We rent out lab instruments, and customers keep asking for a rotary sample changer to go with the pH meters and titrators. They want to load 60 samples, press start and leave. It dips the electrode, stirs up to 600 rpm, rinses with pure water and moves on. Going from one sample to the next by way of the rinse shouldn't cost more than 30 s of movement. Samples are often only 8 mL, and the electrode needs 12 mm of liquid. A 4 mm burette tip has to reach the same sample. With a part load, the user should be able to mark the last sample without typing a number. Some customers will want a cleaning solution and air added later.

These units get hard use. People shove whatever holds the electrode, so allow for 100 N there. If the power fails, the electrode must stay where it is. Acid and rinse water get spilt, and none of it may reach the electronics. Samples should lift off for cleaning without tools, and our workshop must be able to replace worn parts with hand tools. Keep it within 700 mm front to back, 450 wide and 600 high with everything at full travel, and under 20 kg so that one person can carry it.

It takes a standard 12 × 120 electrode (DIN 19263), and 0.3 kg of electrode and fittings, or 10 N with the cable's pull. Allow 12 N for sixty full samples and their cups. It also needs a place for our 250 mL wash bottle, 60 mm across, 5 N at most. Connections are 100 V mains by a C14 inlet, 60 W at most, RS-232 on a DE-9, and two 36-way ribbon sockets for burette and external control. It has to pass IEC 61010-1. We'd take 200 a year. Aim for a build cost of 1,800 euros, with no more than 10,000 euros in tooling altogether.

**Design reasoning**

**Sixty cups inside 450 mm**

Width decides the tray. Cups with a 30 mm rim need about 31 mm of pitch, and sixty of them in one ring would stand on a radius of 296, which makes a disc over 600 across. Two rings fit: 36 cups on radius 177 and 24 on 127.5, on a 400 mm disc. The disc may overhang a 380 mm case.

One electrode must then reach two rings and a rinse tank. A radial slide would do it, but its guide would lie open above the samples. An arm that lifts and swings needs only one round shaft through a wiper. With the shaft 249 mm from the disc's axis and the electrode 124 from the shaft, the arm passes the inner ring at 24° of swing, the outer at 57° and the tank at 95°.

The cup follows from 8 mL, 12 mm of immersion and the titrant. A straight 28 mm cup wastes liquid beside the stem, so the lower part is a cone. You name no titrant volume, so I allow 4 mL, half a sample. With its rim 7.5 above the disc, a full 8 mL would stand only 1.4 mm below the rim with the electrode in, which leaves 1.4 × 0.5 = 0.7 mL. So the rim stands 17.5 above the disc, and the cup holds 17 mL to the brim. At the bottom of the lift the stem ends 30 below the rim and 3.6 above the floor, which leaves room for a 2 × 7 stir bar. About 6 mL then stands 15 below the rim and covers 15 mm of stem.

**A long stroke under a low ceiling**

The tank's rim stands 104 above the disc, since a 120 mm electrode has to hang inside it. From 30 below a cup's rim to 8.5 above the tank is a stroke of 125. If both shaft guides stood above the deck, the lower could not be under 306 above the bench, the upper would come near 486, and the raised arm would pass 600. So the shaft sinks into the case. Its guides are a sleeve inside the case and a bush at the column's top, 180 apart, and the raised arm ends at 503.

A belt hoist would be quicker, but it drops the electrode when power fails, unless I add a brake. A Tr8 × 2 screw has a lead angle of atan(2/(π·7)) = 5.2°, below the friction angle of a brass nut, 8.5° at a friction of 0.15, so it holds by itself. Electrode load and carriage need about 17 N. I rate the lift at 100 N, which takes 100 × 2/(2π × 0.35) = 91 N mm from a 0.42 N m stepper. At 25 mm/s the worst trip, from the inner ring to the rinse and back, takes 5 + 1.6 + 4.4 + 4.4 + 1.6 + 5 = 22 s, plus ramps.

I keep the swing motor off the carriage, so that no cable inside flexes. It turns the lower sleeve by a belt, and a bronze key in the sleeve runs in a long keyway of the shaft. The key's 0.03 of play is worth about 0.8 mm at the electrode, which a 28 mm cup opening forgives.

**Disc and swing drives**

Geared servos would spend the price aim on torque I don't need. Disc and load have an inertia of about 0.05 kg m²; reaching 20°/s in 0.2 s takes 0.09 N m. A 0.26 N m stepper through 20 and 72 teeth is rated 0.45 at the disc, and one full step is 0.5°. The same motor, pulleys and belt serve the swing. A plate with 72 slots confirms every cup, because 10° and 15° are both multiples of 5°.

The spindle runs in two 6001 bearings 40 apart. A hand's 100 N on the disc's rim gives 20 N m, or 500 N on each, which they take with a static rating of about 2.3 kN. A knob releases the disc, and a blind dowel slot lets it seat only right way up. The last sample is marked by a pin with a magnet, put in a hole nearer the hub, in line with the cup, and felt by a switch under the cover.

**Magnets below, water above**

Two small gear motors under the measuring points turn magnets 1.8 below the cover. The cover is therefore 304 stainless, which lets the field through; mild steel would short it. Front and rear panels can be cheaper DC01.

Column cover and tank stand on a welded stainless tray, 4 below the cover's top, with a drain to the rear. Its edge is only 2.5 high, so the 10 mm drain passes about 1.8 × π × 0.010 × 0.0025^1.5 = 7 mL/s, or 0.42 L/min, against the pump's 0.6. A leak sensor in the tray therefore stops the pump. Above the sockets the edge is 1.5 higher, so an overflow leaves on the hose side. The pump has its own walled bay, with holes in the floor. The tank has three identical spray rings: one carries water, two wait for cleaning solution and air.

**What 200 a year pays for**

Only the cup earns an injection mould: 12,000 a year, plus replacements. The key film needs a small embossing form. The case is laser-cut and bent sheet. Bearing seats, guide rods and column must line up, so they share one 8 mm milled plate. In steel it would weigh 2.3 kg more and use over half of my mass margin, so it is aluminium. Tank, holder and cups are polypropylene for the acids.

Motors, belts, bearings, pump, supply, sockets and display are bought. Each lead to the main board has its own plug. Earth leads run from one stud to supply, rear panel, cover and front.

The drives are built on their plate at the bench, lowered onto four posts and plugged in. Rear panel, tray, column cover, front, tank and cover follow, then disc and arm. The belt motors slide 4 mm inward to free a belt.

**Check**

- Sixty samples, two-ring reach: met. Movement time: 22 s before ramps, which leaves 8 of your 30 s for them; the lift's torque at 750 rpm is to be tested.
- Immersion: met, 15 mm from 6 mL. A full 8 mL stands 11 mm below the rim with the electrode in, and 4 mL of titrant raises it by 4 / 0.5 = 8 mm. Stirring may spill it from the last 3 mm: to be tested. More than 11 × 0.5 = 5.5 mL of titrant surely spills, and needs a smaller sample. The burette tip enters the same cup, with about 1 mm to spare on each side; the 0.2 mm of play in its hole can use that up, so this is to be tested too, and the hole made closer if the tip touches.
- Stirring at 600 rpm: to be tested; the magnets pull across 10 mm.
- Rinse: to be tested; the electrode hangs 5 mm off the tank's centre. Cleaning solution and air: met as far as the tank's ports; their pumps and valves are add-ons still to be designed.
- Last-sample mark: met in layout, switching gap to be tested.
- Size: met, 625 × 400 × 503, or 505 at the lift's overrun, within 700 × 450 × 600. Mass: 16 kg estimated against 20, to be weighed.
- 0.3 kg or 10 N on the arm: met, 17 N of the lift's 100, and 10 × 124 N mm bends the shaft with 7 MPa. 12 N on the disc: met, under 1 MPa in its PVC. Wash bottle: met, in a 62 mm hole at the rear, where 5 N × 42 mm puts 5 MPa in the steel bracket.
- 100 N shove: missed. It makes 12.4 N m about the shaft. The 10 mm stop pins see 135 MPa and hold, as even soft pin steel yields above 200. Their seats don't: with 5.6 mm of grip, the aluminium plate sees about 290 MPa at the edge and yields at 276. The thumb screw's seat in the plastic holder sees about 540 N on 6 mm² and crushes, and I doubt the arm's M4 set screw and the swing pulley's two M3 ones. The shove also tips the unit, with 100 × 0.44 = 44 N m against 157 × 0.16 = 25, so the holder needs a joint that gives way at about 30 N and clicks back. It has to be worked out how the joint yields to a shove from any side, yet carries the 10 N of electrode and cable and comes back true enough for the burette tip.
- Power failure: met in height, the screw holds. In swing only the motor's detent holds the arm against the cable's pull: to be tested, and if it slips, the swing motor needs a brake.
- Spills: to be tested with water. The tray relies on its sensor when the pump runs into it.
- Tool-free disc: met. Worn parts with hand tools: met except for the bearings, which are still open, though a new swing belt means taking out the arm shaft, which is slow. Pressed-in bearings would need a small press, so these slide into their seats, and three drops of weak thread lock keep each ring from creeping. In a gap of 0.005 the drops spread over the whole seat, at most π × 32 × 7 = 700 mm², and at 10 N/mm² they could hold 7 kN. So a hot-air gun softens the lock before a drift and a hammer drive the ring out; how easily it lets go is to be tested. Play of 0.02 in the spindle's seats is worth 0.02 × 200 / 40 = 0.1 mm at the disc's rim; what the seats add at the electrode is to be tested.
- Connections: met, with C14, DE-9 and two 36-way sockets. Power: met, about 41 W at 24 V, under 50 W from the mains of the 60 allowed.
- IEC 61010-1: missed at the lift, which can press a hand with 100 N and more; the rest is to be tested. I expect questions about the arm too, which comes within 4 mm of the column. The stop key cuts the drives, but there is no emergency stop; the risk assessment has to settle whether it needs one. The lead nut must carry the carriage but not pull it down, which leaves 17 N on a hand, and a sensor on the frame, where its lead need not flex, must see the carriage stop and reverse the lift. It has to be worked out what keeps the nut from turning once it leaves the carriage, and how a fixed sensor follows 125 mm of travel; sinking by weight is to be tested.
- Build cost and tooling: not costed, so your 1,800 and 10,000 euros stay open until parts, mould and embossing form are priced. Sheet metal, steppers and a single injection mould serve them.

The model you see next has neither the holder's yielding joint nor the lift's one-way nut and sensor. I won't release it for your customers until lift and holder are changed.

design.py (build123d, millimetres) builds the pieces and their assembly, and ends with product, the parts list, where each made piece names the folder of its shop programs. Its other words: bodies: what moves as one, the first standing still; joins: how the copies of a body hold; joints: a tree, each at 0 in the pose drawn; holds_by: the pair that keeps a setting, or hand, or load; loops: pins that close a linkage; couples: gears, screws, belts and cables; cables: drawn only; order: each copy with the way it comes from, and how far; show: about six seconds of the product at work; along: threaded on before the wire is fixed; in_place: wound, tied or threaded where it sits; carries: the load of its use; yearly: how many are made in a year; spec: the ratings, loads, sizes and flows of such a product; drives: what moves each axis; tools: tool points with their payload; unit: two parts of one bought reducer or screw. Part 1 of 4:

FILE: design.py
"""Turntable sample changer for 60 cups: indexing disc, lifting and swinging electrode arm, rinse tank."""
import math
from functools import cache

from build123d import *


# The origin is on the floor under the disc's axis; +x points to the rear. Names in _Z are heights above the floor.

# Threads and sheet
PITCH = {2: 0.4, 2.5: 0.45, 3: 0.5, 4: 0.7, 6: 1, 8: 1.25, 12: 1.5}  # M12 is the fittings' fine thread
CLEAR = {3: 3.4, 4: 4.5}
HEAD_BORE, HEAD_DEEP = {3: 6, 4: 8}, {3: 3.3}  # counterbores for ISO 4762
SUNK_HEAD, SUNK_CLEAR = {3: 6.72}, 4  # ISO 10642, and the hole that leaves it a land in sheet
CLINCH_HOLE, STANDOFF_HOLE, BLIND_NUT_HOLE, BLIND_NUT_THREAD = 5.4, 4.2, 6.4, 8  # M4 nut, M3 standoff, closed M4 weld nut
SKIN_T, SHEET_T, FRAME_T, TAPPED_T = 1.2, 1.5, 2, 3
BEND_R, FRAME_R, TAPPED_R = 1.5, 2, 3
LEAD_IN, PRESS, SLIDE, SQUEEZE = 0.4, 0.02, 0.01, 0.97  # chamfer of fits, interference in metal, play of the bearings' seats, bore of a soft sleeve over its pin
WELD_GAP, FOAM_T = 0.1, 4
EDGE_BREAK = 0.3  # brushed onto the cut edges of the panels that are too large for the tumbler

# Case
CASE_W, CASE_BOTTOM_Z, CASE_TOP_Z = 380, 12, 185
SEAM_X, SEAM_GAP, COVER_REAR_X, COVER_CORNER = -200, 0.6, 305, 2
NOTCH_X, NOTCH_W, NOTCH_R = 205, 312, 22
SIDE_SCREW_X, SIDE_SCREW_Z = (-128, 218), 21.5
INNER_Y = CASE_W / 2 - SKIN_T
FLOOR_Z = CASE_BOTTOM_Z + SHEET_T
BASE_FRONT_X, BASE_FLANGE_H = -230, 20
FEET, FOOT_SEAT = [*[(x, y) for x in (-165, 270) for y in (-160, 160)], (-44, -46)], 3.4  # the fifth stands beside the post that carries the disc
REAR_X, REAR_W = 298, 374
REAR_IN_X = REAR_X - SHEET_T
REAR_SCREW_Y = (-170, -60, 60, 170)
DECK_Z, DECK_FRONT_X, DECK_W = 181, 194, 370
DECK_UNDER_Z, RIM_TOP_Z = DECK_Z - FRAME_T, 183.5
DECK_LIP_H, RIM_H, DECK_SCREW_Z, DECK_SCREW_Y, DECK_POST = 12, 20, 170, 170, (204, 130)
REAR_TOP_Z, RIM_Z = DECK_UNDER_Z - 0.5, RIM_TOP_Z - RIM_H
DECK_DRAIN, DRAIN_TUBE_D, DRAIN_TUBE_WALL = (250, -109), 12, 1
DRAIN_DROP, DRAIN_BEND_R, DRAIN_SOCKET, DRAIN_WAY_W, RIM_TONGUE_W = 18, 24, 3, 14, 30  # the tube leaves by the rear, to a hose of its own
DRAIN_Z, DRAIN_END_X = DECK_Z - DRAIN_DROP - DRAIN_BEND_R, REAR_X + FRAME_T + DRAIN_SOCKET
RIM_DRY_Y = (-33, NOTCH_W / 2 - 0.5)  # above sockets and vents the rim stands as high as the cover, so the tray spills on the hoses' side
LEAK_SENSOR_AT, LEAK_SENSOR, LEAK_SENSOR_LUG, REAR_GROMMET = (254, 26), (36, 20, 9), 3, (14, 150)  # it stops the pump when the tray is wet
DECK_SLOT_X, DECK_SLOT_Y, DECK_SLOT_PITCH, DECK_SLOT = 209, -38, 42, (4, 10)
SLOT_STRIP = (12, 62)
UPSTAND_H, UPSTAND_GAP = 12, 0.4  # above the deck, inside the column's shell
DECK_SEAL_W, DECK_SEAL_BACK = 5, 1
COVER_UNDER_Z, SEAL_GAP = CASE_TOP_Z - SKIN_T, CASE_TOP_Z - SKIN_T - DECK_Z  # the cover squeezes both foam seals by 30%
RAIL_L, RAIL_W, RAIL_H, SEAM_SEAL_W, SEAM_SEAL_X = 2 * (INNER_Y - WELD_GAP), 24, 14, 14, -198  # under the front seam
RIB_X, RIB_L, RIB_W, RIB_H = -184, 372, 14, 20  # under the cover's front edge
WALL_Y, WALL_X0, WALL_FLANGE, WALL_BELOW_DECK, WALL_FOOT_X, WALL_TAB_X, WALL_PLAY = -94, 130, 20, 14, (138, 288), (199, 238), 0.3  # splash wall
BAY_X1, BAY_Y0, SEALANT_W, SEALANT_H = REAR_IN_X - SHEET_T, SHEET_T - INNER_Y, 4, 6  # the base's flanges close the pump's bay
WALL_SCREWS = [(x, WALL_Y + 12) for x in (150, 276)]
WALL_GROMMET, GROMMET_HOLE, LEAK_HOLE, LEAK_HOLE_X = (145, 60), 12, 10, (150, 200, 250)  # x, z
VENT, VENT_PITCH, BASE_VENT, REAR_VENT = (40, 4), 9, (20, 140), (40, 75)
BRACKET_TOP_Z, BRACKET_REAR_X, BRACKET_W, BRACKET_SIDE_H = 226, 379, 78, 35
BRACKET_X, BRACKET_LEG_W, BRACKET_LEDGE, BRACKET_SCREW_Y = REAR_X + FRAME_T, 66, 18, 25
BOTTLE_X, BOTTLE_D, BOTTLE_THROAT = 342, 62, 22

# Front panel; u runs to the right and v up the slope, from the middle of its lower edge
FRONT_X, FRONT_STEP_Z, FRONT_RECESS, FRONT_SLOPE, FRONT_R = -246, 35, 12, 7, 16
FRONT_TOP_X = FRONT_X + (CASE_TOP_Z - FRONT_STEP_Z) * math.tan(math.radians(FRONT_SLOPE))
FRONT_BRACKET_X, FRONT_BRACKET_L, FRONT_BRACKET_H, FRONT_BRACKET_FOOT = -216, 26, 50, 24
FRONT_SCREW_PITCH, FRONT_SCREW_IN = 13, 16
KEYPAD_AT, KEYPAD_W, KEYPAD_H, KEYPAD_R, FILM_T = (72, 75), 210, 104, 5, 0.4
KEY_W, KEY_H, KEY_R, KEY_RISE, KEY_HOLE = 20, 19, 3, 0.6, 10
KEY_ROW = (41, 64, 87, 108)
KEYS = {"START": (-16, KEY_ROW[3]), "SKIP": (13, KEY_ROW[3]), "WASH": (-16, KEY_ROW[1]), "STIR": (25, KEY_ROW[1]),
        "BACK": (10, KEY_ROW[0]), "NEXT": (41, KEY_ROW[0]), "SET": (71, KEY_ROW[2]), "ESC": (71, KEY_ROW[0]),
        "UP": (116, KEY_ROW[2]), "LEFT": (100, KEY_ROW[1]), "RIGHT": (132, KEY_ROW[1]), "DOWN": (116, KEY_ROW[0]), "ENTER": (160, KEY_ROW[0])}
LAMPS, LAMP_HOLE, LAMP_WINDOW, LAMP_RISE = [(KEYS[k][0], 79) for k in ("WASH", "STIR")], 5, (7, 3, 1), 0.3  # width, height, corner
DISPLAY_AT, BEZEL_W, BEZEL_H, BEZEL_R, BEZEL_GAP, VIEW_W, VIEW_H = (-109, 62), 88, 39, 5, 0.3, 72, 23
PANE_W, PANE_H, PANE_T = BEZEL_W + 10, BEZEL_H + 9, 1.5  # glued to the panel all round the cut-out
LCD_W, LCD_H, LCD_HOLES, LCD_FRAME, LCD_PINS_AT, LCD_BOSS_H = 98, 60, (93, 55), (96.8, 39.5, 7.6), (-20, 27.5), 10  # LCD module 2004
BOSS_D, BOSS_H, PCB_T, PCB_HOLE = 6, 8, 1.6, 3.2
PANEL_PCB = (208, 94)
PANEL_PCB_HOLES = [(u, v) for u in (-26, 90, 170) for v in (33, 117)]
PANEL_PLUGS = {"main": (55, 108), "display": (-4, 92)}
SWITCH_Y, SWITCH_Z, SWITCH_CUT = 138, 23, (19.2, 13)

# Disc
DISC_D, DISC_T, DISC_TOP_Z, DISC_ANGLE = 400, 8, 208, -2
DISC_Z = DISC_TOP_Z - DISC_T
OUTER_N, OUTER_R, OUTER_PIN_R = 36, 177, 93
INNER_N, INNER_R, INNER_PIN_R, INNER_PHASE = 24, 127.5, 70, 5
CUP_HOLE, CUP_MOUTH, PIN_HOLE = 28.4, 0.3, 9
SMALL_HOLE, SMALL_HOLES = 5.2, [(48, 60), (53, 180), (48, 300)]  # radius, angle
DOWEL_D, DOWEL_R, DOWEL_L, DOWEL_SEAT, DOWEL_VENT, DOWEL_SLOT = 5, 40, 8, 4.5, 2.5, (7, 5.1)
CUP_RIM_D, CUP_RISE, CUP_WALL, CUP_DRAFT, CUP_LIP_R, CUP_CORNER_R = 30, 17.5, 0.9, 0.5, 0.4, 0.3  # more draft would leave the shoulder too narrow for the hole
CUP_BODY_D, CUP_BODY_H, CUP_DEPTH, CUP_FLOOR_D = 28, 3.5, 17, 10  # the band that locates it is too short to wedge in the hole
CUP_WAIST_D, CUP_WAIST_DEEP = 26, 10  # wide enough down to here for the probe beside the electrode
KNOB_D, KNOB_WAIST, KNOB_NECK_D, KNOB_NECK_H, KNOB_RIM_H, KNOB_H, KNOB_ANGLE, KNOB_EDGE = 48, 15, 21, 9, 9, 22, -8, 1
PIN_D, PIN_H, PIN_NUB_D, PIN_NUB_H, PIN_ANGLE = 12, 16, 6, 2.5, -10
PIN_STEM_D, PIN_STEM_H, MAGNET_D, MAGNET_H = 8.7, 19, 6, 3
MAGNET_POCKET = MAGNET_D + 0.1
BEAD_D, BEAD_PITCH = 3.2, 4.2

# Drive plate and belts
PLATE_Z, PLATE_T = 126, 8
PLATE_TOP_Z = PLATE_Z + PLATE_T
PLATE_X0, PLATE_X1, PLATE_Y0, PLATE_Y1, PLATE_R = -84, 290, -60, 140, 8
PLATE_WINDOWS = [(112, 6, 64, 68), (72, 92, 80, 64), (240, -10, 66, 64)]  # x, y, length, width
PLATE_NOTCH, STIRRER_WAY_D = (268, 119), 28  # room behind the lower ribbon socket, and for the outer stirrer
POSTS, POST_D, POST_THREAD = [(-66, -46), (-66, 128), (278, -46), (260, 128)], 12, 10
MOTOR_S, MOTOR_PITCH, MOTOR_PILOT, MOTOR_SHAFT, MOTOR_SLIDE = 42.3, 31, 22, 5, 8  # NEMA 17; slid in, it gives the 7.2 of slack that takes the belt over a flange
BELT_PITCH, BELT_W, BELT_TEETH, SMALL_TEETH, LARGE_TEETH = 2, 10, 140, 20, 72  # GT2; the loop is long enough to be worked over the index plate
BELT_TURNS = (-90, 0)  # disc, swing: the motor lies on the belt's -x side
PULLEY_Z, PULLEY_RIM_H, PULLEY_HUB_H, PULLEY_BORE, PULLEY_SCREW_R, FLAT, FLAT_W = 143.5, 13, 8, 20, 14, 0.5, 6
SMALL_HUB_D, LARGE_HUB_D, PULLEY_SCREW_ANGLES = 16, 36, (45, 245)  # uneven, so that the plate on the hub fits one way round
FLAG_Z = PULLEY_Z + PULLEY_RIM_H + PULLEY_HUB_H
SET_SCREW_Z = FLAG_Z - PULLEY_HUB_H / 2
HOUSING_D, HOUSING_FLANGE_D, HOUSING_SCREW_R, HOUSING_SCREW_ANGLES, HOUSING_GRIP = 38, 52, 22, (60, 180, 300), 4

# Disc spindle
B6001, B6801, B6804 = (12, 28, 8, 17.1), (12, 21, 5, 14.9), (20, 32, 7, 23.8)  # bore, outside, width, inner ring
CIRCLIP = {12: (1, 11.5, 1.1, 1.8, 3.3, 1.7), 20: (1.2, 19, 1.3, 2.6, 4, 2)}  # DIN 471: thickness, groove, slot, back, lug, hole
SPINDLE_TOP_BEARING_Z, SPINDLE_BEARING_SPAN, WAVE_H = 133.5, 40, 1.4
SPINDLE_LOW_BEARING_Z = SPINDLE_TOP_BEARING_Z - SPINDLE_BEARING_SPAN
SPINDLE_SEAT_Z = SPINDLE_TOP_BEARING_Z + B6001[2]
SPINDLE_END_Z, SPINDLE_SHOULDER_D, HEAD_Z, HEAD_D, HEAD_SCREW_R, PILOT_D, PILOT_TOP_Z = 90, 16, 186, 32, 12.5, 12, 206
DISC_BORE = PILOT_D + 0.1
HUB_Z, HUB_D, HUB_SKIRT_H, HUB_SKIRT_T, HUB_SCREW_ANGLES, KNOB_THREAD = 194, 120, 5, 3, (0, 120, 240), 12
HUB_PIN_D, HUB_PIN_ANGLE, HUB_PIN_SLOT = 3, 60, (4, 3.03)  # clocks the hub on the spindle
COLLAR_D, COLLAR_BORE, COLLAR_HOLE, COLLAR_SPIGOT_D, COLLAR_H = 50, 35, 40, 39.7, 6
INDEX_R, INDEX_N, INDEX_SLOT_W, INDEX_SLOT_DEEP, HOME_SLOT_DEEP = 55, 72, 2, 2.5, 6
HOME_SLOT_ANGLE, INDEX_FORK_SLOTS = sum(PULLEY_SCREW_ANGLES) / 2, 37  # the index fork stands a whole number of slots from the outer station

# Optical forks and their brackets
FORK_W, FORK_T, FORK_H, FORK_GAP, FORK_DEEP, FORK_BASE, FORK_SCREW_OFF, FORK_SCREW_PITCH = 13.4, 5, 13, 6, 7, 3.5, 6, 8
BEAM_Z = FLAG_Z + SHEET_T / 2
SENSOR_BRACKET_W, SENSOR_BRACKET_FOOT, SENSOR_BRACKET_H, SENSOR_FOOT_HOLE, SENSOR_FOOT_PITCH, SENSOR_SLIDE = 20, 19, 39, 14, 8, 3

# Column, arm and holder
SHAFT_X, SHAFT_Y, SHAFT_D = 236, 80, 12
COLUMN_X, COLUMN_L, COLUMN_W, COLUMN_R, COLUMN_TOP_Z, CAP_T, CAP_R, CAP_HOLE = 251, 76, 84, 10, 352, 4, 2, 15
COLUMN_SCREW_Y, COLUMN_SCREW_Z, COLUMN_PAD = 14, (205, 295), (44, 106)
UPSTAND_L, UPSTAND_W = [side - 2 * (SKIN_T + UPSTAND_GAP) for side in (COLUMN_L, COLUMN_W)]
ARM_Z, ARM_H, ARM_W, ARM_TAIL, ARM_L, ARM_ANGLE = 371, 16, 24, 17, 75, 3
ARM_BORE, ARM_THREAD, CLIP_THREAD = SHAFT_D + 0.01, 10, 8
DROP_T, DROP_H, DROP_SCREW_PITCH, DROP_ROW_PITCH = 15, 68, 13, 14
CLIP_L, CLIP_GAP, CLIP_Z, CLIP_SCREW_PITCH, THUMB_R = 16, 15.4, 318, 12, 99
HOLDER_TIP_R, HOLDER_W, HOLDER_T, HOLDER_SLOT, DIMPLE_D, DIMPLE = 138, 26, 15, 8, 4.2, 1.5
# A 12 x 120 electrode (DIN 19263) with its head in the holder's seat ends 30 below the cup's rim and 3.6 above its floor at the bottom of the lift, and 8.5 above the tank at the top.
ELECTRODE_R, ELECTRODE_HOLE, ELECTRODE_SEAT, ELECTRODE_SCREW_H = 124, 12.2, (16.5, 4.5), 6.5
PROBE_R, PROBE_HOLE, PROBE_SCREW_H, PROBE_LEAN = 111, 4.2, 8.5, 2  # a 4 mm probe or burette tip leans toward the electrode, and so enters the same cup
HOLDER_Z, CLIP_R = CLIP_Z + FRAME_T, ARM_L + DROP_T
HOLDER_ROOT_R, HOLDER_CHAMFER, HEAD_ROOM = CLIP_R + FRAME_T + 0.2, 1.5, (6.5, 2.6)
TIE_MOUNT = (23, 15, 5.5)

# Lift and swing
LIFT_LOW, LIFT_HIGH, OVERRUN, SWING_RANGE = -15, 110, 2, (-15, 105)
SHAFT_FIT, SHAFT_THREAD, SHAFT_END_Z, KEYWAY_W, KEYWAY_DEEP, KEYWAY_TOP_Z = SHAFT_D - 0.01, 6, 37, 4.03, 2.5, 183
SCREW_X, SCREW_D, SCREW_L, SCREW_LEAD = 269, 8, 200, 2  # Tr8 x 2
NUT_D, NUT_T, NUT_BARREL, NUT_L, NUT_SCREW_R = 22, 3.5, 10.2, 15, 8
ROD_X, ROD_Y, ROD_D, ROD_SEAT, ROD_L = 254, 26, 8, 4, 215
BUSH_BORE, BUSH_D, BUSH_L, BUSH_FLANGE_D, BUSH_FLANGE = 8.4, 10, 10, 14, 1  # loose on the rods, which only keep the carriage from turning
ROD_HOLE, NUT_HOLE, PILOT_HOLE = ROD_D + 0.02, NUT_BARREL + 0.6, MOTOR_PILOT + 0.1  # the nut finds the screw before it is tightened
CARRIAGE_BORE, BEARING_FLANGE_D, BEARING_FLANGE_T = B6801[1] + SLIDE, 23, 1.1  # F6801 in a sliding seat
CARRIAGE_Z, CARRIAGE_H, CARRIAGE_REAR_X, CARRIAGE_W, CARRIAGE_NOSE_R, CARRIAGE_TAIL_R = 191, 28, 266, 70, 14.5, 11
SHAFT_BEARING_Z = (CARRIAGE_Z - BEARING_FLANGE_T, CARRIAGE_Z + CARRIAGE_H + BEARING_FLANGE_T)  # their outer faces
NUT_SEAT_H, NUT_POCKET_W, NUT_PLAY, CARRIAGE_R = 10, 34, 1, 5.5
BUFFER_D, BUFFER_T, STOP_SLEEVE_D, STOP_SLEEVE_BORE = 14, 3, 11, 8.2
BUFFER_Z = (CARRIAGE_Z + LIFT_LOW - OVERRUN - BUFFER_T, CARRIAGE_Z + CARRIAGE_H + BUSH_FLANGE + LIFT_HIGH + OVERRUN)  # their undersides
# The vane darkens the bottom fork at the rinsing depth (lift 0), has passed it at the measuring depth, and darkens the top fork at the top.
VANE_Y, VANE_H, VANE_L, VANE_FOOT, VANE_SCREW_Y, VANE_SCREW_PITCH, VANE_THREAD = 20.5, -LIFT_LOW, 8.5, 15, 31, 8, 5.5
TOP_PLATE_Z, TOP_PLATE_T, TOP_PLATE_L, TOP_PLATE_W, TOP_PLATE_R, TOP_SCREW_DEEP = 335, 12, 69, 72, 6, 4.5
TOP_BUSH_D, TOP_BUSH_L, TOP_BUSH_FLANGE, WIPER_D, WIPER_H = 14, 9, 1, 20, 4  # the wiper sits on the bush's flange, and the cap keeps both in
WIPER_SEAT = WIPER_H + TOP_BUSH_FLANGE
FRAME_X, FRAME_H = COLUMN_X + COLUMN_L / 2 - SKIN_T - FRAME_T, TOP_PLATE_Z - PLATE_TOP_Z  # the web's outer face
FRAME_W, FRAME_DEEP, FRAME_WEB, FRAME_RIB, FRAME_END, FRAME_POCKET_R, FRAME_CHAMFER = 72, 11, 4.5, 5, 14, 6.5, 6
FRAME_SCREW_X, FRAME_SCREW_Y, FRAME_THREAD, FRAME_PIN_Y, FRAME_PIN_D, FRAME_PIN_HOLE, FRAME_PIN_SLOT = 280, 29, 10, 21.5, 3, 3.02, (4, 3.03)
LIFT_FORK_Z = (CARRIAGE_Z + 1, CARRIAGE_Z + VANE_H - 1 + LIFT_HIGH)
SWING_BEARING_Z, SWING_SEAT_Z, SWING_LIP_D, SWING_TOP_Z = 127.7, 127.5, 29, 142.9
SLEEVE_END_Z, SLEEVE_TOP_Z, SLEEVE_COLLAR_D = 124.5, 166, 23
SLEEVE_BORE, SLEEVE_GUIDE_Z, SLEEVE_RELIEF = SHAFT_D + 0.03, 150, 12.5  # this bore and the top bush alone guide the shaft
SLIDE_KEY_L, SLIDE_KEY_W, SLIDE_KEY_H, SLIDE_KEY_Z, SLIDE_KEY_R = 14, 4, 5.8, 155, 3.8  # _R: from the axis to its inner face
KEY_HEAD_L, KEY_HEAD_R, KEY_LEAD_IN = 18, 8, 0.3
SLEEVE_COLLAR_Z = SWING_BEARING_Z + 2 * B6804[2]
FLAG_RING_R, FLAG_R, FLAG_W, FLAG_ANGLE = 18.5, 36, 14, 147
SECTOR_R, SECTOR_SLOT_W, SECTOR_SLOT_DEEP, SECTOR_ANGLE, SECTOR_HOME = 25, 1.5, 4, 115, 84  # _HOME: its edge, which is in the beam at swing 0
STOP_D, STOP_L, STOP_R, STOP_SEAT, STOP_BUFFER_D, SWING_OVERRUN = 10, 45, 32, 7, 12, 2  # for a hand's 100 N at the holder
STOP_MARGIN = math.degrees(math.asin((FLAG_W + STOP_BUFFER_D) / 2 / STOP_R)) + SWING_OVERRUN
SWING_HOME = ARM_ANGLE + FLAG_ANGLE
FORK_WALL_R = (65, 62, 34)  # index, disc home, swing

# Stirrers and end pin switches
SHELF_Z, SHELF_X0, SHELF_X1, SHELF_Y0, SHELF_Y1 = 174, 58, 191, -48, 44
SHELF_POSTS = [(x, y) for x in (72, 152) for y in (-40, 37)]
COVER_RESTS = [(122, -28), (174, 26)]  # they keep the cover off the rotors
STIRRER_D, STIRRER_L, STIRRER_GEAR_L, STIRRER_PITCH, STIRRER_BOSS, STIRRER_SHAFT, STIRRER_SHAFT_L, STIRRER_LEAD_R = 25, 49, 19, 17, 7, 4, 8, 8
ROTOR_Z, ROTOR_L, ROTOR_W, ROTOR_H, ROTOR_BORE, MAGNET_R = 178, 21, 9, 4, STIRRER_SHAFT + 0.02, 6
HALL_D, HALL_L, HALL_TOP_Z = 8, 30, 182

# Rinse tank; heights from the deck. It rinses by shower and drains freely; the overflow guards against a blocked drain.
# The chemical, air and bubbler ports serve optional pump and valve units, which are not fitted; a check valve in each nipple lets nothing out.
TANK_X, TANK_Y, TANK_D, TANK_BORE, TANK_H = 254, -48, 80, 46, 77
FLANGE_W, FLANGE_L, FLANGE_T, FLANGE_R, FLANGE_SCREWS = 80, 84, 6, 2, (66, 68)
TANK_SPIGOT_D, TANK_FLOOR, TANK_THREAD, PORT_THREAD_L = 60, 12.5, 8, 15  # the floor lies just above the drain's sill
GASKET_FREE_T = 1.5  # squeezed by a third
GASKET_T, RING_H, TOP_RING_H, TOP_RING_MOUTH, TANK_SCREW_R, TANK_SCREW_N, TANK_SCREW_ANGLE = 1, 15, 8, 53, 35, 6, 30
CHANNEL_R, CHANNEL_W, CHANNEL_DEEP, JET_N, JET = 26.5, 3, 11, 8, 1
SEAL_BORE, SEAL_CORD, SEAL_GROOVE_W, SEAL_GROOVE_DEEP = 59, 1.5, 2, 1.15  # O-ring 59 x 1.5
TANK_PORTS = {"overflow": (-16, 60, 12), "drain": (-4, 16, 12), "bubbler": (-54, 22, 6)}  # angle, height, thread
RING_PORT, RING_PORT_DEEP = 6, 8
DUCKBILL_D, DUCKBILL_L = 4.5, 5
OVERFLOW_ARM, OVERFLOW_LEAN, DRAIN_ARM, DRAIN_BODY_D, DRAIN_CAP = 16, -18, 25, 20, 12
ELBOW_D, ELBOW_NUT_D, ELBOW_NUT_Z, ELBOW_LEG = 17, 21, 14, 37  # _Z: below the arm's axis
ELBOW_SOCKET, ELBOW_STUB, ELBOW_STUB_D = 16, 22, 16  # without its nut an elbow turns past its neighbours
DRAIN_HOSE, FEED_HOSE = (11, 8), (7, 4)
WYE_AT, WYE_TILT, WYE_SPREAD, WYE_ARM, WYE_BARB = (319, -148, 46), 30, 20, 32, 12

# Pump, supply, boards and rear sockets
PUMP_X, PUMP_Y, PUMP_AXIS_Z, PUMP_PORT_Y, PUMP_MOUNT_Y, PUMP_MOUNT_H = 205, -148, 44, 12, 24, 10
PUMP_MOUNT_D, MOUNT_PLATE_T, MOUNT_NUT_D, MOUNT_NUT_H, MOUNT_THREAD = 10, 1, 5, 3.5, 3  # a screw must end above the floor of the blind thread
INLET_NIPPLE_Z, OUTLET_NIPPLE_Z, VALVE_X, VALVE_Z = 77, 120, 262, 82
HOSE_CLIP_BORE, HOSE_CLIP_T, HOSE_CLIP_W = 6.6, 0.5, 5
SUPPLY_AT, SUPPLY_HOLES = (130, 135), (74, 62)
EARTH_AT, EARTH_ANGLES, TERMINAL_T, TERMINAL_L = (225, 160), (0, 180, 300, 120, 240), 0.75, 17  # inlet, supply, rear panel, cover, front
EARTH_TABS = [((REAR_IN_X, 105, 45), (-1, 0, 0)), ((150, INNER_Y, 70), (0, -1, 0)), ((-215, INNER_Y, 85), (0, -1, 0))]  # rear panel, cover, front
TAB_L, SADDLE_EYE_Z = 10, 3
MAINS_SADDLE_X, MAINS_SADDLE_Y, COLUMN_SADDLE_Z, COLUMN_SADDLE_Y, PLATE_SADDLE = (-30, -120), 172, (270, 230), 101, (150, 120)
MAIN_PCB_AT, MAIN_PCB, MAIN_PCB_Z = (-140, 0), (110, 200), 22
MAIN_PCB_HOLES = [(x, y) for x in (-50, 50) for y in (-95, 0, 95)]
MAIN_PLUGS = {"pump": (47, -82), "outer stirrer": (47, -67), "inner stirrer": (47, -51), "disc motor": (47, -20), "lift motor": (47, 16),
              "swing motor": (47, 46), "supply": (46, 78), "index": (-38, 92), "disc home": (-25, 92), "swing home": (-12, 92),
              "lift bottom": (1, 92), "lift top": (14, 92), "inner pin": (-38, -92), "outer pin": (-25, -92), "leak": (-12, -92),
              "panel": (-47, -22), "serial": (-47, -62), "burette": (-47, 22), "control": (-47, 42)}
MAINS_AT, MAINS_CUT, MAINS_SCREWS = (150, 55), (27.5, 32), 40  # IEC 60320 C14
SERIAL_AT, SERIAL_CUT, SERIAL_SCREWS = (-10, 60), (19.6, 11), 25  # DE-9
RIBBON_AT, RIBBON_CUT, RIBBON_SCREWS, BAIL_Y = [(144, 154), (144, 131)], (51, 15), 59.7, 26  # 36-way micro ribbon, type 57-40360
SOCKET_DEEP, RIBBON_CUPS, RIBBON_CUP_L = 6, (2.16, 4.3, 18, 2), 6  # behind the flange; pitches and numbers of the solder cups

UP, DOWN = (Align.CENTER, Align.CENTER, Align.MIN), (Align.CENTER, Align.CENTER, Align.MAX)
PX, MX, PY, MY, PZ, MZ = (1, 0, 0), (-1, 0, 0), (0, 1, 0), (0, -1, 0), (0, 0, 1), (0, 0, -1)
FLIP = Rot(X=180)


def polar(r, angle, about=(0, 0)):
    return about[0] + r * math.cos(math.radians(angle)), about[1] + r * math.sin(math.radians(angle))


def grid(pitch_x, pitch_y, about=(0, 0)):
    return [(about[0] + i * pitch_x / 2, about[1] + j * pitch_y / 2) for i in (-1, 1) for j in (-1, 1)]


def facing(point, way):
    """A place whose z points that way."""
    return Plane(point, z_dir=way).location


def pitch_r(teeth):
    return teeth * BELT_PITCH / (2 * math.pi)


def belt_centres():
    free, step = BELT_PITCH * (BELT_TEETH - (SMALL_TEETH + LARGE_TEETH) / 2), pitch_r(LARGE_TEETH - SMALL_TEETH)
    return (free + math.sqrt(free**2 - 8 * step**2)) / 4


def swing_to(ring_r):
    """The swing that brings the electrode over that ring of cups."""
    span = math.hypot(SHAFT_X, SHAFT_Y)
    off = math.acos((span**2 + ELECTRODE_R**2 - ring_r**2) / (2 * span * ELECTRODE_R))
    return math.degrees(math.atan2(SHAFT_Y, SHAFT_X) + off) - ARM_ANGLE


SHAFT_AT, TANK_AT = (SHAFT_X, SHAFT_Y), (TANK_X, TANK_Y)
INNER_SWING, OUTER_SWING = swing_to(INNER_R), swing_to(OUTER_R)
STATIONS = [polar(ELECTRODE_R, 180 + ARM_ANGLE + swing, SHAFT_AT) for swing in (INNER_SWING, OUTER_SWING)]
STATION_ANGLES = [math.degrees(math.atan2(y, x)) for x, y in STATIONS]
TANK_SWING = math.degrees(math.atan2(SHAFT_Y - TANK_Y, SHAFT_X - TANK_X)) - ARM_ANGLE
HALLS = [polar(r, a) for r, a in zip((INNER_PIN_R, OUTER_PIN_R), STATION_ANGLES)]
CUPS = [polar(OUTER_R, 360 * k / OUTER_N) for k in range(OUTER_N)] + [polar(INNER_R, INNER_PHASE + 360 * k / INNER_N) for k in range(INNER_N)]
BELT_CENTRES = belt_centres()
BELT_MOTORS = [polar(BELT_CENTRES, 180 + turn, axis) for turn, axis in zip(BELT_TURNS, ((0, 0), SHAFT_AT))]
PULLEY_SCREWS = [polar(PULLEY_SCREW_R, a) for a in PULLEY_SCREW_ANGLES]
RODS = [(ROD_X, SHAFT_Y + s * ROD_Y) for s in (-1, 1)]
STOPS = [polar(STOP_R, SWING_HOME + end + s * STOP_MARGIN, SHAFT_AT) for s, end in zip((-1, 1), SWING_RANGE)]
FRAME_SCREWS, FRAME_PINS = [[(FRAME_SCREW_X, SHAFT_Y + s * y) for s in (-1, 1)] for y in (FRAME_SCREW_Y, FRAME_PIN_Y)]
DECK_WELD_NUTS = [*grid(*FLANGE_SCREWS, TANK_AT), LEAK_SENSOR_AT]
FRONT_SCREWS = [(FRONT_BRACKET_X + i * FRONT_SCREW_PITCH / 2, s * (INNER_Y - FRONT_SCREW_IN)) for s in (-1, 1) for i in (-1, 1)]
PUMP_MOUNTS = [(PUMP_X, PUMP_Y + s * PUMP_MOUNT_Y) for s in (-1, 1)]
MAIN_STANDOFFS = [(MAIN_PCB_AT[0] + x, MAIN_PCB_AT[1] + y) for x, y in MAIN_PCB_HOLES]
NIPPLES = [(PUMP_Y - PUMP_PORT_Y, INLET_NIPPLE_Z), (PUMP_Y + PUMP_PORT_Y, OUTLET_NIPPLE_Z)]
SOCKET_SCREWS = [(y + s * pitch / 2, z) for (y, z), pitch in [(SERIAL_AT, SERIAL_SCREWS), *((p, RIBBON_SCREWS) for p in RIBBON_AT)] for s in (-1, 1)]
INLET_SCREWS = [(MAINS_AT[0] + s * MAINS_SCREWS / 2, MAINS_AT[1]) for s in (-1, 1)]
DECK_NUT_Y = (-DECK_SCREW_Y, DECK_SCREW_Y, -BRACKET_SCREW_Y, BRACKET_SCREW_Y)
LCD_BOSSES = grid(*LCD_HOLES, DISPLAY_AT)
FACE = Plane((FRONT_X, 0, FRONT_STEP_Z), x_dir=MY, z_dir=(-math.cos(math.radians(FRONT_SLOPE)), 0, math.sin(math.radians(FRONT_SLOPE))))
# The two stations lie four index slots apart, so a slot is in the beam at every cup of both rings; the home slot marks the first cup.
FORK_ANGLES = (STATION_ANGLES[1] + INDEX_FORK_SLOTS * 360 / INDEX_N, STATION_ANGLES[1] + HOME_SLOT_ANGLE, ARM_ANGLE + SECTOR_HOME)
FORK_BRACKETS = [Pos(*axis, PLATE_TOP_Z) * Rot(Z=angle) * Pos(r, -FORK_SCREW_OFF) for axis, r, angle in zip(((0, 0), (0, 0), SHAFT_AT), FORK_WALL_R, FORK_ANGLES)]
FORK_FOOT_SCREWS = [p * Pos(SENSOR_FOOT_HOLE, s * SENSOR_FOOT_PITCH / 2) for p in FORK_BRACKETS for s in (-1, 1)]


def bent_section(points, t, radii, plane):
    """The section of a bent sheet: one face runs through the points, the metal lies to its left, radii are the inner ones."""
    line = [Vector(*p) for p in points]
    ways = [(b - a).normalized() for a, b in zip(line, line[1:])]
    left = [Vector(-w.Y, w.X) for w in ways]
    mitres = [left[0], *((a + b) / (1 + a.dot(b)) for a, b in zip(left, left[1:])), left[-1]]
    other = [p + m * t for p, m in zip(line, mitres)]
    with BuildSketch() as section:
        Polygon(*[(p.X, p.Y) for p in line + other[::-1]], align=None)
        for k, r in enumerate(radii):
            outside, inside = (line, other) if ways[k].cross(ways[k + 1]).Z > 0 else (other, line)
            fillet(section.vertices().sort_by_distance(inside[k + 1])[0], r)
            fillet(section.vertices().sort_by_distance(outside[k + 1])[0], r + t)
    return plane * section.sketch


def cut_edges(sheet, t):
    """The edges where the two faces of a sheet meet its cut rim."""
    rim = [face for face in sheet.faces() if any(math.isclose(edge.length, t) for edge in face.edges())]
    return ShapeList(edge for face in rim for edge in face.edges() if not math.isclose(edge.length, t))


def half_section(*points):
    """Half the section of a round piece about z, from (diameter, z) points."""
    with BuildSketch(Plane.XZ) as section:
        Polygon(*[(d / 2, z) for d, z in points], align=None)
    return section.sketch


def bore(d, depth):
    Cylinder(d / 2, depth, align=DOWN, mode=Mode.SUBTRACT)


def tapped(d, depth):
    """A blind thread, drilled three pitches deeper."""
    bore(d, depth)
    bore(d - PITCH[d], depth + 3 * PITCH[d])


def mouth(d, size=LEAD_IN):
    """The lead-in chamfer of a bore."""
    Cone(d / 2 - size, d / 2 + size, 2 * size, align=DOWN, mode=Mode.SUBTRACT)


def shell_section(length, width):
    """A rolled sheet that closes on itself at +x."""
    x, y = length / 2, width / 2
    return bent_section([(x, WELD_GAP), (x, y), (-x, y), (-x, -y), (x, -y), (x, -WELD_GAP)], SKIN_T, [COLUMN_R] * 4, Plane.XY)


# ---------------------------------------------------------------- case

def make_cover(edge=EDGE_BREAK):
    h, x0 = CASE_TOP_Z - CASE_BOTTOM_Z, SEAM_X + SEAM_GAP / 2
    with BuildPart() as cover:
        extrude(bent_section([(CASE_W / 2, -h), (CASE_W / 2, 0), (-CASE_W / 2, 0), (-CASE_W / 2, -h)], SKIN_T, [BEND_R] * 2, Plane.YZ.offset(x0)), COVER_REAR_X - x0, dir=PX)
        chamfer(cover.edges().filter_by(Axis.Y).group_by(Axis.Z)[0], COVER_CORNER)
        with BuildSketch():
            with Locations((COVER_REAR_X, 0)):
                RectangleRounded(2 * (COVER_REAR_X - NOTCH_X), NOTCH_W, NOTCH_R)
            Circle(COLLAR_HOLE / 2)
        extrude(amount=-SKIN_T, mode=Mode.SUBTRACT)
        if edge:
            chamfer(cut_edges(cover, SKIN_T), edge)
        with Locations(*[facing((x, 0, SIDE_SCREW_Z - CASE_TOP_Z), PY) for x in SIDE_SCREW_X]):
            Hole(CLEAR[4] / 2 + 0.25)
    return cover.part


def make_cover_rib():
    with BuildPart() as rib:
        extrude(bent_section([(RIB_W, 0), (0, 0), (0, -RIB_H)], SKIN_T, [BEND_R], Plane.XZ), RIB_L / 2, both=True)
    return rib.part


def make_seam_rail():
    """It spans the front's end plates, and carries the seal and the cover's edge."""
    with BuildPart() as rail:
        extrude(bent_section([(RAIL_W / 2, -RAIL_H), (RAIL_W / 2, 0), (-RAIL_W / 2, 0), (-RAIL_W / 2, -RAIL_H)], SKIN_T, [BEND_R] * 2, Plane.XZ), RAIL_L / 2, both=True)
    return rail.part


def make_seam_seal():
    """Closed-cell foam, drawn unsqueezed."""
    with BuildPart() as seal:
        Box(SEAM_SEAL_W, RAIL_L - 1, FOAM_T, align=UP)
    return seal.part


def make_base():
    side_x0, side_x1, rear_w = SEAM_X + 2, REAR_IN_X - 4, 2 * (INNER_Y - 5)
    with BuildPart() as base:
        extrude(bent_section([(-INNER_Y, BASE_FLANGE_H), (-INNER_Y, 0), (INNER_Y, 0), (INNER_Y, BASE_FLANGE_H)], SHEET_T, [BEND_R] * 2, Plane.YZ.offset(side_x0)), side_x1 - side_x0, dir=PX)
        extrude(bent_section([(BASE_FRONT_X, 0), (REAR_IN_X, 0), (REAR_IN_X, BASE_FLANGE_H)], SHEET_T, [BEND_R], Plane.XZ), rear_w / 2, both=True)
        with Locations(*FEET):
            Hole(CLINCH_HOLE / 2)
        with Locations(*[facing((x, 0, SIDE_SCREW_Z - CASE_BOTTOM_Z), PY) for x in SIDE_SCREW_X], *[facing((0, y, SIDE_SCREW_Z - CASE_BOTTOM_Z), PX) for y in REAR_SCREW_Y]):
            Hole(CLINCH_HOLE / 2)
        with Locations(*POSTS, *WALL_SCREWS, *FRONT_SCREWS):
            Hole(CLEAR[4] / 2 + 0.25)
        with Locations(*grid(*SUPPLY_HOLES, SUPPLY_AT), *PUMP_MOUNTS):
            Hole(CLEAR[3] / 2)
        with Locations(*MAIN_STANDOFFS):
            Hole(STANDOFF_HOLE / 2)
        with Locations(EARTH_AT):
            Hole(2)
        with Locations(*[(x, PUMP_Y) for x in LEAK_HOLE_X]):  # they pass the pump's whole flow under 2 mm of head
            Hole(LEAK_HOLE / 2)
        with BuildSketch():
            with Locations(BASE_VENT), GridLocations(0, VENT_PITCH, 1, 7):
                SlotOverall(*VENT)
        extrude(amount=SHEET_T, mode=Mode.SUBTRACT)
    return base.part


def make_rear_panel(edge=EDGE_BREAK):
    """Drawn as seen from behind: x is the product's y, y its height."""
    with BuildPart() as panel:
        with BuildSketch():
            with Locations((0, CASE_BOTTOM_Z)):
                RectangleRounded(REAR_W, REAR_TOP_Z - CASE_BOTTOM_Z, 2, align=(Align.CENTER, Align.MIN))
            with Locations(MAINS_AT):
                RectangleRounded(*MAINS_CUT, 2, mode=Mode.SUBTRACT)
            with Locations(SERIAL_AT):
                RectangleRounded(*SERIAL_CUT, 2, mode=Mode.SUBTRACT)
            with Locations(*RIBBON_AT):
                RectangleRounded(*RIBBON_CUT, 2, mode=Mode.SUBTRACT)
            with Locations(REAR_VENT), GridLocations(0, VENT_PITCH, 1, 7):
                SlotOverall(*VENT, mode=Mode.SUBTRACT)
            with Locations((DECK_DRAIN[1], REAR_TOP_Z)):  # the drain tube comes down it with the deck
                SlotCenterToCenter(2 * (REAR_TOP_Z - DRAIN_Z), DRAIN_WAY_W, rotation=90, mode=Mode.SUBTRACT)
        extrude(amount=SHEET_T)
        if edge:
            chamfer(cut_edges(panel, SHEET_T), edge)
        with Locations(*[(y, SIDE_SCREW_Z) for y in REAR_SCREW_Y]):
            Hole(CLEAR[4] / 2 + 0.25)
        with Locations(*[(y, DECK_SCREW_Z) for y in DECK_NUT_Y]):
            Hole(CLINCH_HOLE / 2)
        with Locations(*SOCKET_SCREWS, *INLET_SCREWS):
            Hole(CLEAR[3] / 2)
        with Locations(*NIPPLES):
            Hole(4.2)
        with Locations(REAR_GROMMET):
            Hole(GROMMET_HOLE / 2)
    return panel.part


def make_deck():
    """With rim, upstand, strip, closed nuts and drain tube welded tight to it, it is a tray that empties to a hose at the rear."""
    with BuildPart() as deck:
        extrude(bent_section([(REAR_X, 0), (DECK_FRONT_X, 0), (DECK_FRONT_X, -DECK_LIP_H)], FRAME_T, [FRAME_R], Plane.XZ), DECK_W / 2, both=True)
        with BuildSketch():
            with Locations((COLUMN_X, SHAFT_Y)):
                RectangleRounded(UPSTAND_L + WELD_GAP, UPSTAND_W + WELD_GAP, COLUMN_R + SKIN_T)
            with Locations((DECK_SLOT_X, DECK_SLOT_Y)), GridLocations(0, DECK_SLOT_PITCH, 1, 2):
                Rectangle(*DECK_SLOT)
            with Locations(DECK_DRAIN):
                Circle((DRAIN_TUBE_D + WELD_GAP) / 2)
        extrude(amount=-FRAME_T, mode=Mode.SUBTRACT)
        with Locations(*DECK_WELD_NUTS):
            bore(BLIND_NUT_HOLE, FRAME_T)
    return deck.part


def make_deck_rim(edge=EDGE_BREAK):
    """It laps over the outside of the rear panel. Drawn as seen from behind."""
    tongue_z = DRAIN_Z - RIM_TONGUE_W / 2
    with BuildPart() as rim:
        with BuildSketch():
            with Locations((0, RIM_Z)):
                RectangleRounded(REAR_W, RIM_H, 2, align=(Align.CENTER, Align.MIN))
            with Locations((RIM_DRY_Y[0], RIM_Z)):
                Rectangle(RIM_DRY_Y[1] - RIM_DRY_Y[0], CASE_TOP_Z - RIM_Z, align=Align.MIN)
            with Locations((DECK_DRAIN[1], tongue_z)):  # it carries the drain tube's end and covers its slot
                RectangleRounded(RIM_TONGUE_W, DECK_SCREW_Z - tongue_z, 5, align=(Align.CENTER, Align.MIN))
        extrude(amount=FRAME_T)
        if edge:
            chamfer(cut_edges(rim, FRAME_T), edge)
        with Locations(*[(y, DECK_SCREW_Z) for y in DECK_NUT_Y]):
            Hole(CLEAR[4] / 2 + 0.25)
        with Locations((DECK_DRAIN[1], DRAIN_Z)):
            Hole((DRAIN_TUBE_D + WELD_GAP) / 2)
    return rim.part


def make_deck_upstand():
    with BuildPart() as upstand:
        extrude(shell_section(UPSTAND_L, UPSTAND_W), FRAME_T + UPSTAND_H, dir=PZ)
    return upstand.part


def make_slot_strip():
    """It closes the deck's two slots from below."""
    with BuildPart() as strip:
        with BuildSketch():
            RectangleRounded(*SLOT_STRIP, 2)
        extrude(amount=FRAME_T)
    return strip.part


def make_drain_tube():
    """Its origin is its mouth in the deck."""
    with BuildPart() as tube:
        with BuildLine(Plane.XZ) as way:
            FilletPolyline((0, 0), (0, DRAIN_Z - DECK_Z), (DRAIN_END_X - DECK_DRAIN[0], DRAIN_Z - DECK_Z), radius=DRAIN_BEND_R)
        with BuildSketch():
            Circle(DRAIN_TUBE_D / 2)
            Circle(DRAIN_TUBE_D / 2 - DRAIN_TUBE_WALL, mode=Mode.SUBTRACT)
        sweep(path=way.wire())
    return tube.part


def make_deck_seal():
    """Closed-cell foam, drawn unsqueezed. It lies round the cover's notch, and both its ends meet the deck's rim."""
    with BuildPart() as seal:
        with BuildSketch():
            with Locations((COVER_REAR_X, 0)):
                for back, mode in ((DECK_SEAL_BACK + DECK_SEAL_W, Mode.ADD), (DECK_SEAL_BACK, Mode.SUBTRACT)):
                    RectangleRounded(2 * (COVER_REAR_X - NOTCH_X + back), NOTCH_W + 2 * back, NOTCH_R + back, mode=mode)
            with Locations((REAR_X, 0)):
                Rectangle(CASE_W, CASE_W, align=(Align.MIN, Align.CENTER), mode=Mode.SUBTRACT)
        extrude(amount=FOAM_T)
    return seal.part

def make_splash_wall():
    """With the base's flanges it fences the pump in, and its tab carries the deck. Its wet face lies on y = 0."""
    h, (foot_x0, foot_x1), (tab_x0, tab_x1), bend = DECK_UNDER_Z - FLOOR_Z, WALL_FOOT_X, WALL_TAB_X, SHEET_T + BEND_R
    with BuildPart() as wall:
        extrude(bent_section([(WALL_X0, BAY_Y0 + WALL_PLAY - WALL_Y), (WALL_X0, 0), (BAY_X1 - WALL_PLAY, 0)], SHEET_T, [BEND_R], Plane.XY), h - WALL_BELOW_DECK, dir=PZ)
        bottom = wall.edges().group_by(Axis.Z)[0]
        chamfer([bottom.sort_by(Axis.Y)[0], bottom.sort_by(Axis.X)[-1]], BEND_R)  # clear of the base's bends
        with Locations((foot_x0 - SHEET_T, 0, 0)):  # with a relief at each end of the foot
            Box(foot_x1 - foot_x0 + 2 * SHEET_T, SHEET_T, bend + 1, align=Align.MIN, mode=Mode.SUBTRACT)
        extrude(bent_section([(0, 2 * bend), (0, 0), (WALL_FLANGE, 0)], SHEET_T, [BEND_R], Plane.YZ.offset(foot_x0)), foot_x1 - foot_x0, dir=PX)
        extrude(bent_section([(SHEET_T, h - WALL_BELOW_DECK), (SHEET_T, h), (-WALL_FLANGE, h)], SHEET_T, [BEND_R], Plane.YZ.offset(tab_x0)), tab_x1 - tab_x0, dir=PX)
        with Locations(*[(x, y - WALL_Y, SHEET_T) for x, y in WALL_SCREWS]):
            bore(CLINCH_HOLE, SHEET_T)
        with Locations(facing((WALL_GROMMET[0], 0, WALL_GROMMET[1] - FLOOR_Z), PY)):
            Hole(GROMMET_HOLE / 2)
    return wall.part


def make_bottle_bracket():
    length, side_x, y = BRACKET_REAR_X - BRACKET_X, FRAME_T + FRAME_R + 1, BRACKET_W / 2
    side = [(y - BRACKET_LEDGE, -BRACKET_SIDE_H), (y, -BRACKET_SIDE_H), (y, 0)]  # the bottle stands on the two ledges
    with BuildPart() as bracket:
        extrude(bent_section([*side, *[(-u, v) for u, v in side[::-1]]], FRAME_T, [FRAME_R] * 4, Plane.YZ.offset(side_x)), length - side_x, dir=PX)
        extrude(bent_section([(2 * side_x, 0), (0, 0), (0, RIM_Z - BRACKET_TOP_Z)], FRAME_T, [FRAME_R], Plane.XZ), BRACKET_LEG_W / 2, both=True)
        with BuildSketch():
            with Locations((BOTTLE_X - BRACKET_X, 0)):
                Circle(BOTTLE_D / 2)
                Rectangle(length, BOTTLE_THROAT, align=(Align.MIN, Align.CENTER))
        extrude(amount=-FRAME_T, mode=Mode.SUBTRACT)
        with Locations(*[facing((0, s * BRACKET_SCREW_Y, DECK_SCREW_Z - BRACKET_TOP_Z), PX) for s in (-1, 1)]):
            Hole(CLEAR[4] / 2 + 0.25)
    return bracket.part


FRONT_LINE = [(SEAM_X - SEAM_GAP / 2, CASE_TOP_Z), (FRONT_TOP_X, CASE_TOP_Z), (FRONT_X, FRONT_STEP_Z), (FRONT_X + FRONT_RECESS, FRONT_STEP_Z), (FRONT_X + FRONT_RECESS, CASE_BOTTOM_Z)]


def make_front_panel(edge=EDGE_BREAK):
    with BuildPart() as panel:
        extrude(bent_section(FRONT_LINE, SKIN_T, [FRONT_R - SKIN_T, BEND_R, BEND_R], Plane.XZ), INNER_Y, both=True)
        if edge:  # its ends stay square, for the welds to the end plates
            chamfer(cut_edges(panel, SKIN_T).filter_by(Axis.Y), edge)
        with BuildSketch(FACE):
            with Locations(DISPLAY_AT):
                RectangleRounded(BEZEL_W + 2 * BEZEL_GAP, BEZEL_H + 2 * BEZEL_GAP, BEZEL_R + BEZEL_GAP)
        extrude(amount=-SKIN_T, mode=Mode.SUBTRACT)
        if edge:  # round the display
            chamfer(panel.edges(Select.LAST).filter_by(FACE), edge)
        with BuildSketch(FACE):
            with Locations(*KEYS.values()):
                Circle(KEY_HOLE / 2)
            with Locations(*LAMPS):
                Circle(LAMP_HOLE / 2)
        extrude(amount=-SKIN_T, mode=Mode.SUBTRACT)
        with BuildSketch(Plane.YZ.offset(FRONT_X + FRONT_RECESS)):
            with Locations((SWITCH_Y, SWITCH_Z)):
                Rectangle(*SWITCH_CUT)
        extrude(amount=SKIN_T, mode=Mode.SUBTRACT)
    return panel.part


def make_front_end():
    with BuildPart() as end:
        with BuildSketch() as outline:
            Polygon(*FRONT_LINE, (FRONT_LINE[0][0], CASE_BOTTOM_Z), align=None)
            for corner, r in zip(FRONT_LINE[1:], (FRONT_R, BEND_R + SKIN_T, BEND_R)):
                fillet(outline.vertices().sort_by_distance((*corner, 0))[0], r)
        extrude(amount=SKIN_T)
    return end.part


def make_front_bracket():
    with BuildPart() as bracket:
        extrude(bent_section([(-FRONT_BRACKET_FOOT, 0), (0, 0), (0, FRONT_BRACKET_H)], FRAME_T, [FRAME_R], Plane.YZ), FRONT_BRACKET_L / 2, both=True)
        with Locations((0, -FRONT_SCREW_IN)), GridLocations(FRONT_SCREW_PITCH, 0, 2, 1):
            Hole(CLINCH_HOLE / 2)
    return bracket.part


KEYS_ON_FILM = [(u - KEYPAD_AT[0], v - KEYPAD_AT[1]) for u, v in KEYS.values()]
LAMPS_ON_FILM = [(u - KEYPAD_AT[0], v - KEYPAD_AT[1]) for u, v in LAMPS]


def embossing(z, less):
    """The keys and the lamps' windows."""
    with BuildPart() as pads:
        for places, (w, h, r), rise in ((KEYS_ON_FILM, (KEY_W, KEY_H, KEY_R), KEY_RISE), (LAMPS_ON_FILM, LAMP_WINDOW, LAMP_RISE)):
            with BuildSketch(Plane.XY.offset(z)):
                with Locations(*places):
                    RectangleRounded(w - less, h - less, r - less / 2)
            extrude(amount=rise, taper=45)
    return pads.part


def make_keypad_film():
    """It is unbroken: the lamps shine through windows that are left clear."""
    with BuildPart() as film:
        with BuildSketch():
            RectangleRounded(KEYPAD_W, KEYPAD_H, KEYPAD_R)
        extrude(amount=FILM_T)
        add(embossing(FILM_T, 0))
        add(embossing(0, FILM_T), mode=Mode.SUBTRACT)
    return film.part


def make_display_bezel():
    with BuildPart() as bezel:
        with BuildSketch():
            RectangleRounded(BEZEL_W, BEZEL_H, BEZEL_R)
            RectangleRounded(VIEW_W, VIEW_H, 1, mode=Mode.SUBTRACT)
        extrude(amount=SKIN_T)
    return bezel.part


def make_display_pane():
    with BuildPart() as pane:
        with BuildSketch():
            RectangleRounded(PANE_W, PANE_H, 2)
        extrude(amount=PANE_T)
    return pane.part


def make_panel_board():
    with BuildPart() as board:
        Box(*PANEL_PCB, PCB_T, align=UP)
        with Locations(*[(u - KEYPAD_AT[0], v - KEYPAD_AT[1]) for u, v in PANEL_PCB_HOLES]):
            Hole(PCB_HOLE / 2)
    return board.part


def make_main_board():
    with BuildPart() as board:
        Box(*MAIN_PCB, PCB_T, align=UP)
        with Locations(*MAIN_PCB_HOLES):
            Hole(PCB_HOLE / 2)
    return board.part


# ---------------------------------------------------------------- disc and its drive

def make_disc():
    with BuildPart() as disc:
        with BuildSketch():
            Circle(DISC_D / 2)
            with Locations(*CUPS):
                Circle(CUP_HOLE / 2, mode=Mode.SUBTRACT)
            with PolarLocations(OUTER_PIN_R, OUTER_N):
                Circle(PIN_HOLE / 2, mode=Mode.SUBTRACT)
            with PolarLocations(INNER_PIN_R, INNER_N, INNER_PHASE):
                Circle(PIN_HOLE / 2, mode=Mode.SUBTRACT)
            with Locations(*[polar(*hole) for hole in SMALL_HOLES]):
                Circle(SMALL_HOLE / 2, mode=Mode.SUBTRACT)
            Circle(DISC_BORE / 2, mode=Mode.SUBTRACT)
        extrude(amount=DISC_T)
        with Locations(*[(x, y, DISC_T) for x, y in CUPS]):
            mouth(CUP_HOLE, CUP_MOUTH)
        with BuildSketch():  # the dowel's slot is blind, so the disc seats only right way up
            with Locations((-DOWEL_R, 0)):
                SlotOverall(*DOWEL_SLOT)
        extrude(amount=DOWEL_SEAT, mode=Mode.SUBTRACT)
    return disc.part


CUP_TAPER = 2 * math.tan(math.radians(CUP_DRAFT))
CUP_BAND_D, CUP_SHOULDER_D = CUP_BODY_D - CUP_TAPER * CUP_BODY_H, CUP_RIM_D - CUP_TAPER * CUP_RISE
CUP_OUTSIDE = [(0, -CUP_DEPTH), (CUP_FLOOR_D, -CUP_DEPTH), (CUP_WAIST_D, -CUP_WAIST_DEEP), (CUP_BAND_D, -CUP_BODY_H), (CUP_BODY_D, 0), (CUP_SHOULDER_D, 0), (CUP_RIM_D, CUP_RISE)]
CUP_INSIDE = [(0, CUP_WALL - CUP_DEPTH), (CUP_FLOOR_D - CUP_WALL, CUP_WALL - CUP_DEPTH), (CUP_WAIST_D - 2 * CUP_WALL, CUP_WALL / 2 - CUP_WAIST_DEEP), (CUP_BAND_D - 2 * CUP_WALL, -CUP_BODY_H),
              (CUP_BODY_D - 2 * CUP_WALL, CUP_WALL / 2), (CUP_SHOULDER_D - 2 * CUP_WALL, 1.5 * CUP_WALL), (CUP_RIM_D - 2 * CUP_WALL, CUP_RISE)]


def make_cup():
    """It hangs in the disc on the shoulder at z = 0."""
    with BuildPart() as cup:
        revolve(half_section(*CUP_OUTSIDE, *CUP_INSIDE[::-1]), Axis.Z)
        fillet(cup.edges().group_by(Axis.Z)[-1], CUP_LIP_R)
        rounds = cup.edges().filter_by(GeomType.CIRCLE)
        fillet([rounds.sort_by_distance((d / 2, 0, z))[0] for d, z in (*CUP_INSIDE[1:3], *CUP_INSIDE[4:6], CUP_OUTSIDE[4])], CUP_CORNER_R)
    return cup.part


def make_end_pin():
    c = LEAD_IN
    with BuildPart() as pin:
        revolve(half_section((0, -PIN_STEM_H), (PIN_STEM_D - 2 * c, -PIN_STEM_H), (PIN_STEM_D, c - PIN_STEM_H), (PIN_STEM_D, 0), (PIN_D, 0), (PIN_D, PIN_H - 1), (PIN_D - 2, PIN_H),
                             (PIN_NUB_D, PIN_H), (PIN_NUB_D, PIN_H + PIN_NUB_H), (0, PIN_H + PIN_NUB_H)), Axis.Z)
        with Locations((0, 0, PIN_H + PIN_NUB_H)):
            bore(BEAD_D, BEAD_D)  # takes the chain's last bead
        with Locations(facing((0, 0, -PIN_STEM_H), MZ)):
            bore(MAGNET_POCKET, MAGNET_H)
    return pin.part


def make_drive_plate():
    with BuildPart() as plate:
        with BuildSketch() as outline:
            with Locations((PLATE_X0, PLATE_Y0)):
                Rectangle(PLATE_X1 - PLATE_X0, PLATE_Y1 - PLATE_Y0, align=Align.MIN)
            with Locations(PLATE_NOTCH):
                Rectangle(PLATE_X1, PLATE_Y1, align=Align.MIN, mode=Mode.SUBTRACT)
            fillet(outline.vertices(), PLATE_R)
            with Locations(STATIONS[1]):
                Circle(STIRRER_WAY_D / 2, mode=Mode.SUBTRACT)
            for x, y, length, width in PLATE_WINDOWS:
                with Locations((x, y)):
                    RectangleRounded(length, width, PLATE_R, mode=Mode.SUBTRACT)
            with Locations(*[Location(at, turn) for at, turn in zip(BELT_MOTORS, BELT_TURNS)]):  # the motors slide to tension the belts
                SlotCenterToCenter(MOTOR_SLIDE, MOTOR_PILOT + 0.3, mode=Mode.SUBTRACT)
                with GridLocations(MOTOR_PITCH, MOTOR_PITCH, 2, 2):
                    SlotCenterToCenter(MOTOR_SLIDE, CLEAR[3], mode=Mode.SUBTRACT)
        extrude(amount=-PLATE_T)
        bore(HOUSING_D, PLATE_T)
        mouth(HOUSING_D)
        with Locations(SHAFT_AT):
            bore(HOUSING_D, PLATE_TOP_Z - SWING_SEAT_Z)
            bore(SWING_LIP_D, PLATE_T)
            mouth(HOUSING_D)
        with Locations((SCREW_X, SHAFT_Y)):
            bore(PILOT_HOLE, PLATE_T)
            with GridLocations(MOTOR_PITCH, MOTOR_PITCH, 2, 2):
                CounterBoreHole(CLEAR[3] / 2, HEAD_BORE[3] / 2, HOUSING_GRIP)
        with Locations(*RODS):
            CounterBoreHole(CLEAR[4] / 2, ROD_HOLE / 2, ROD_SEAT)
            mouth(ROD_HOLE)
        with Locations(*POSTS, *FRAME_SCREWS):
            Hole(CLEAR[4] / 2)
        with Locations(*STOPS):
            CounterBoreHole(CLEAR[4] / 2, (STOP_D - PRESS) / 2, STOP_SEAT)
            mouth(STOP_D - PRESS)
        with Locations(FRAME_PINS[0]):
            bore(FRAME_PIN_HOLE, DOWEL_SEAT)
        with BuildSketch():
            with Locations(FRAME_PINS[1]):
                SlotOverall(*FRAME_PIN_SLOT, rotation=90)
        extrude(amount=-DOWEL_SEAT, mode=Mode.SUBTRACT)
        with Locations(*[polar(HOUSING_SCREW_R, a, axis) for axis in ((0, 0), SHAFT_AT) for a in HOUSING_SCREW_ANGLES], *SHELF_POSTS, DECK_POST, *[(p.position.X, p.position.Y) for p in FORK_FOOT_SCREWS]):
            Hole(1.5)  # M3
    return plate.part
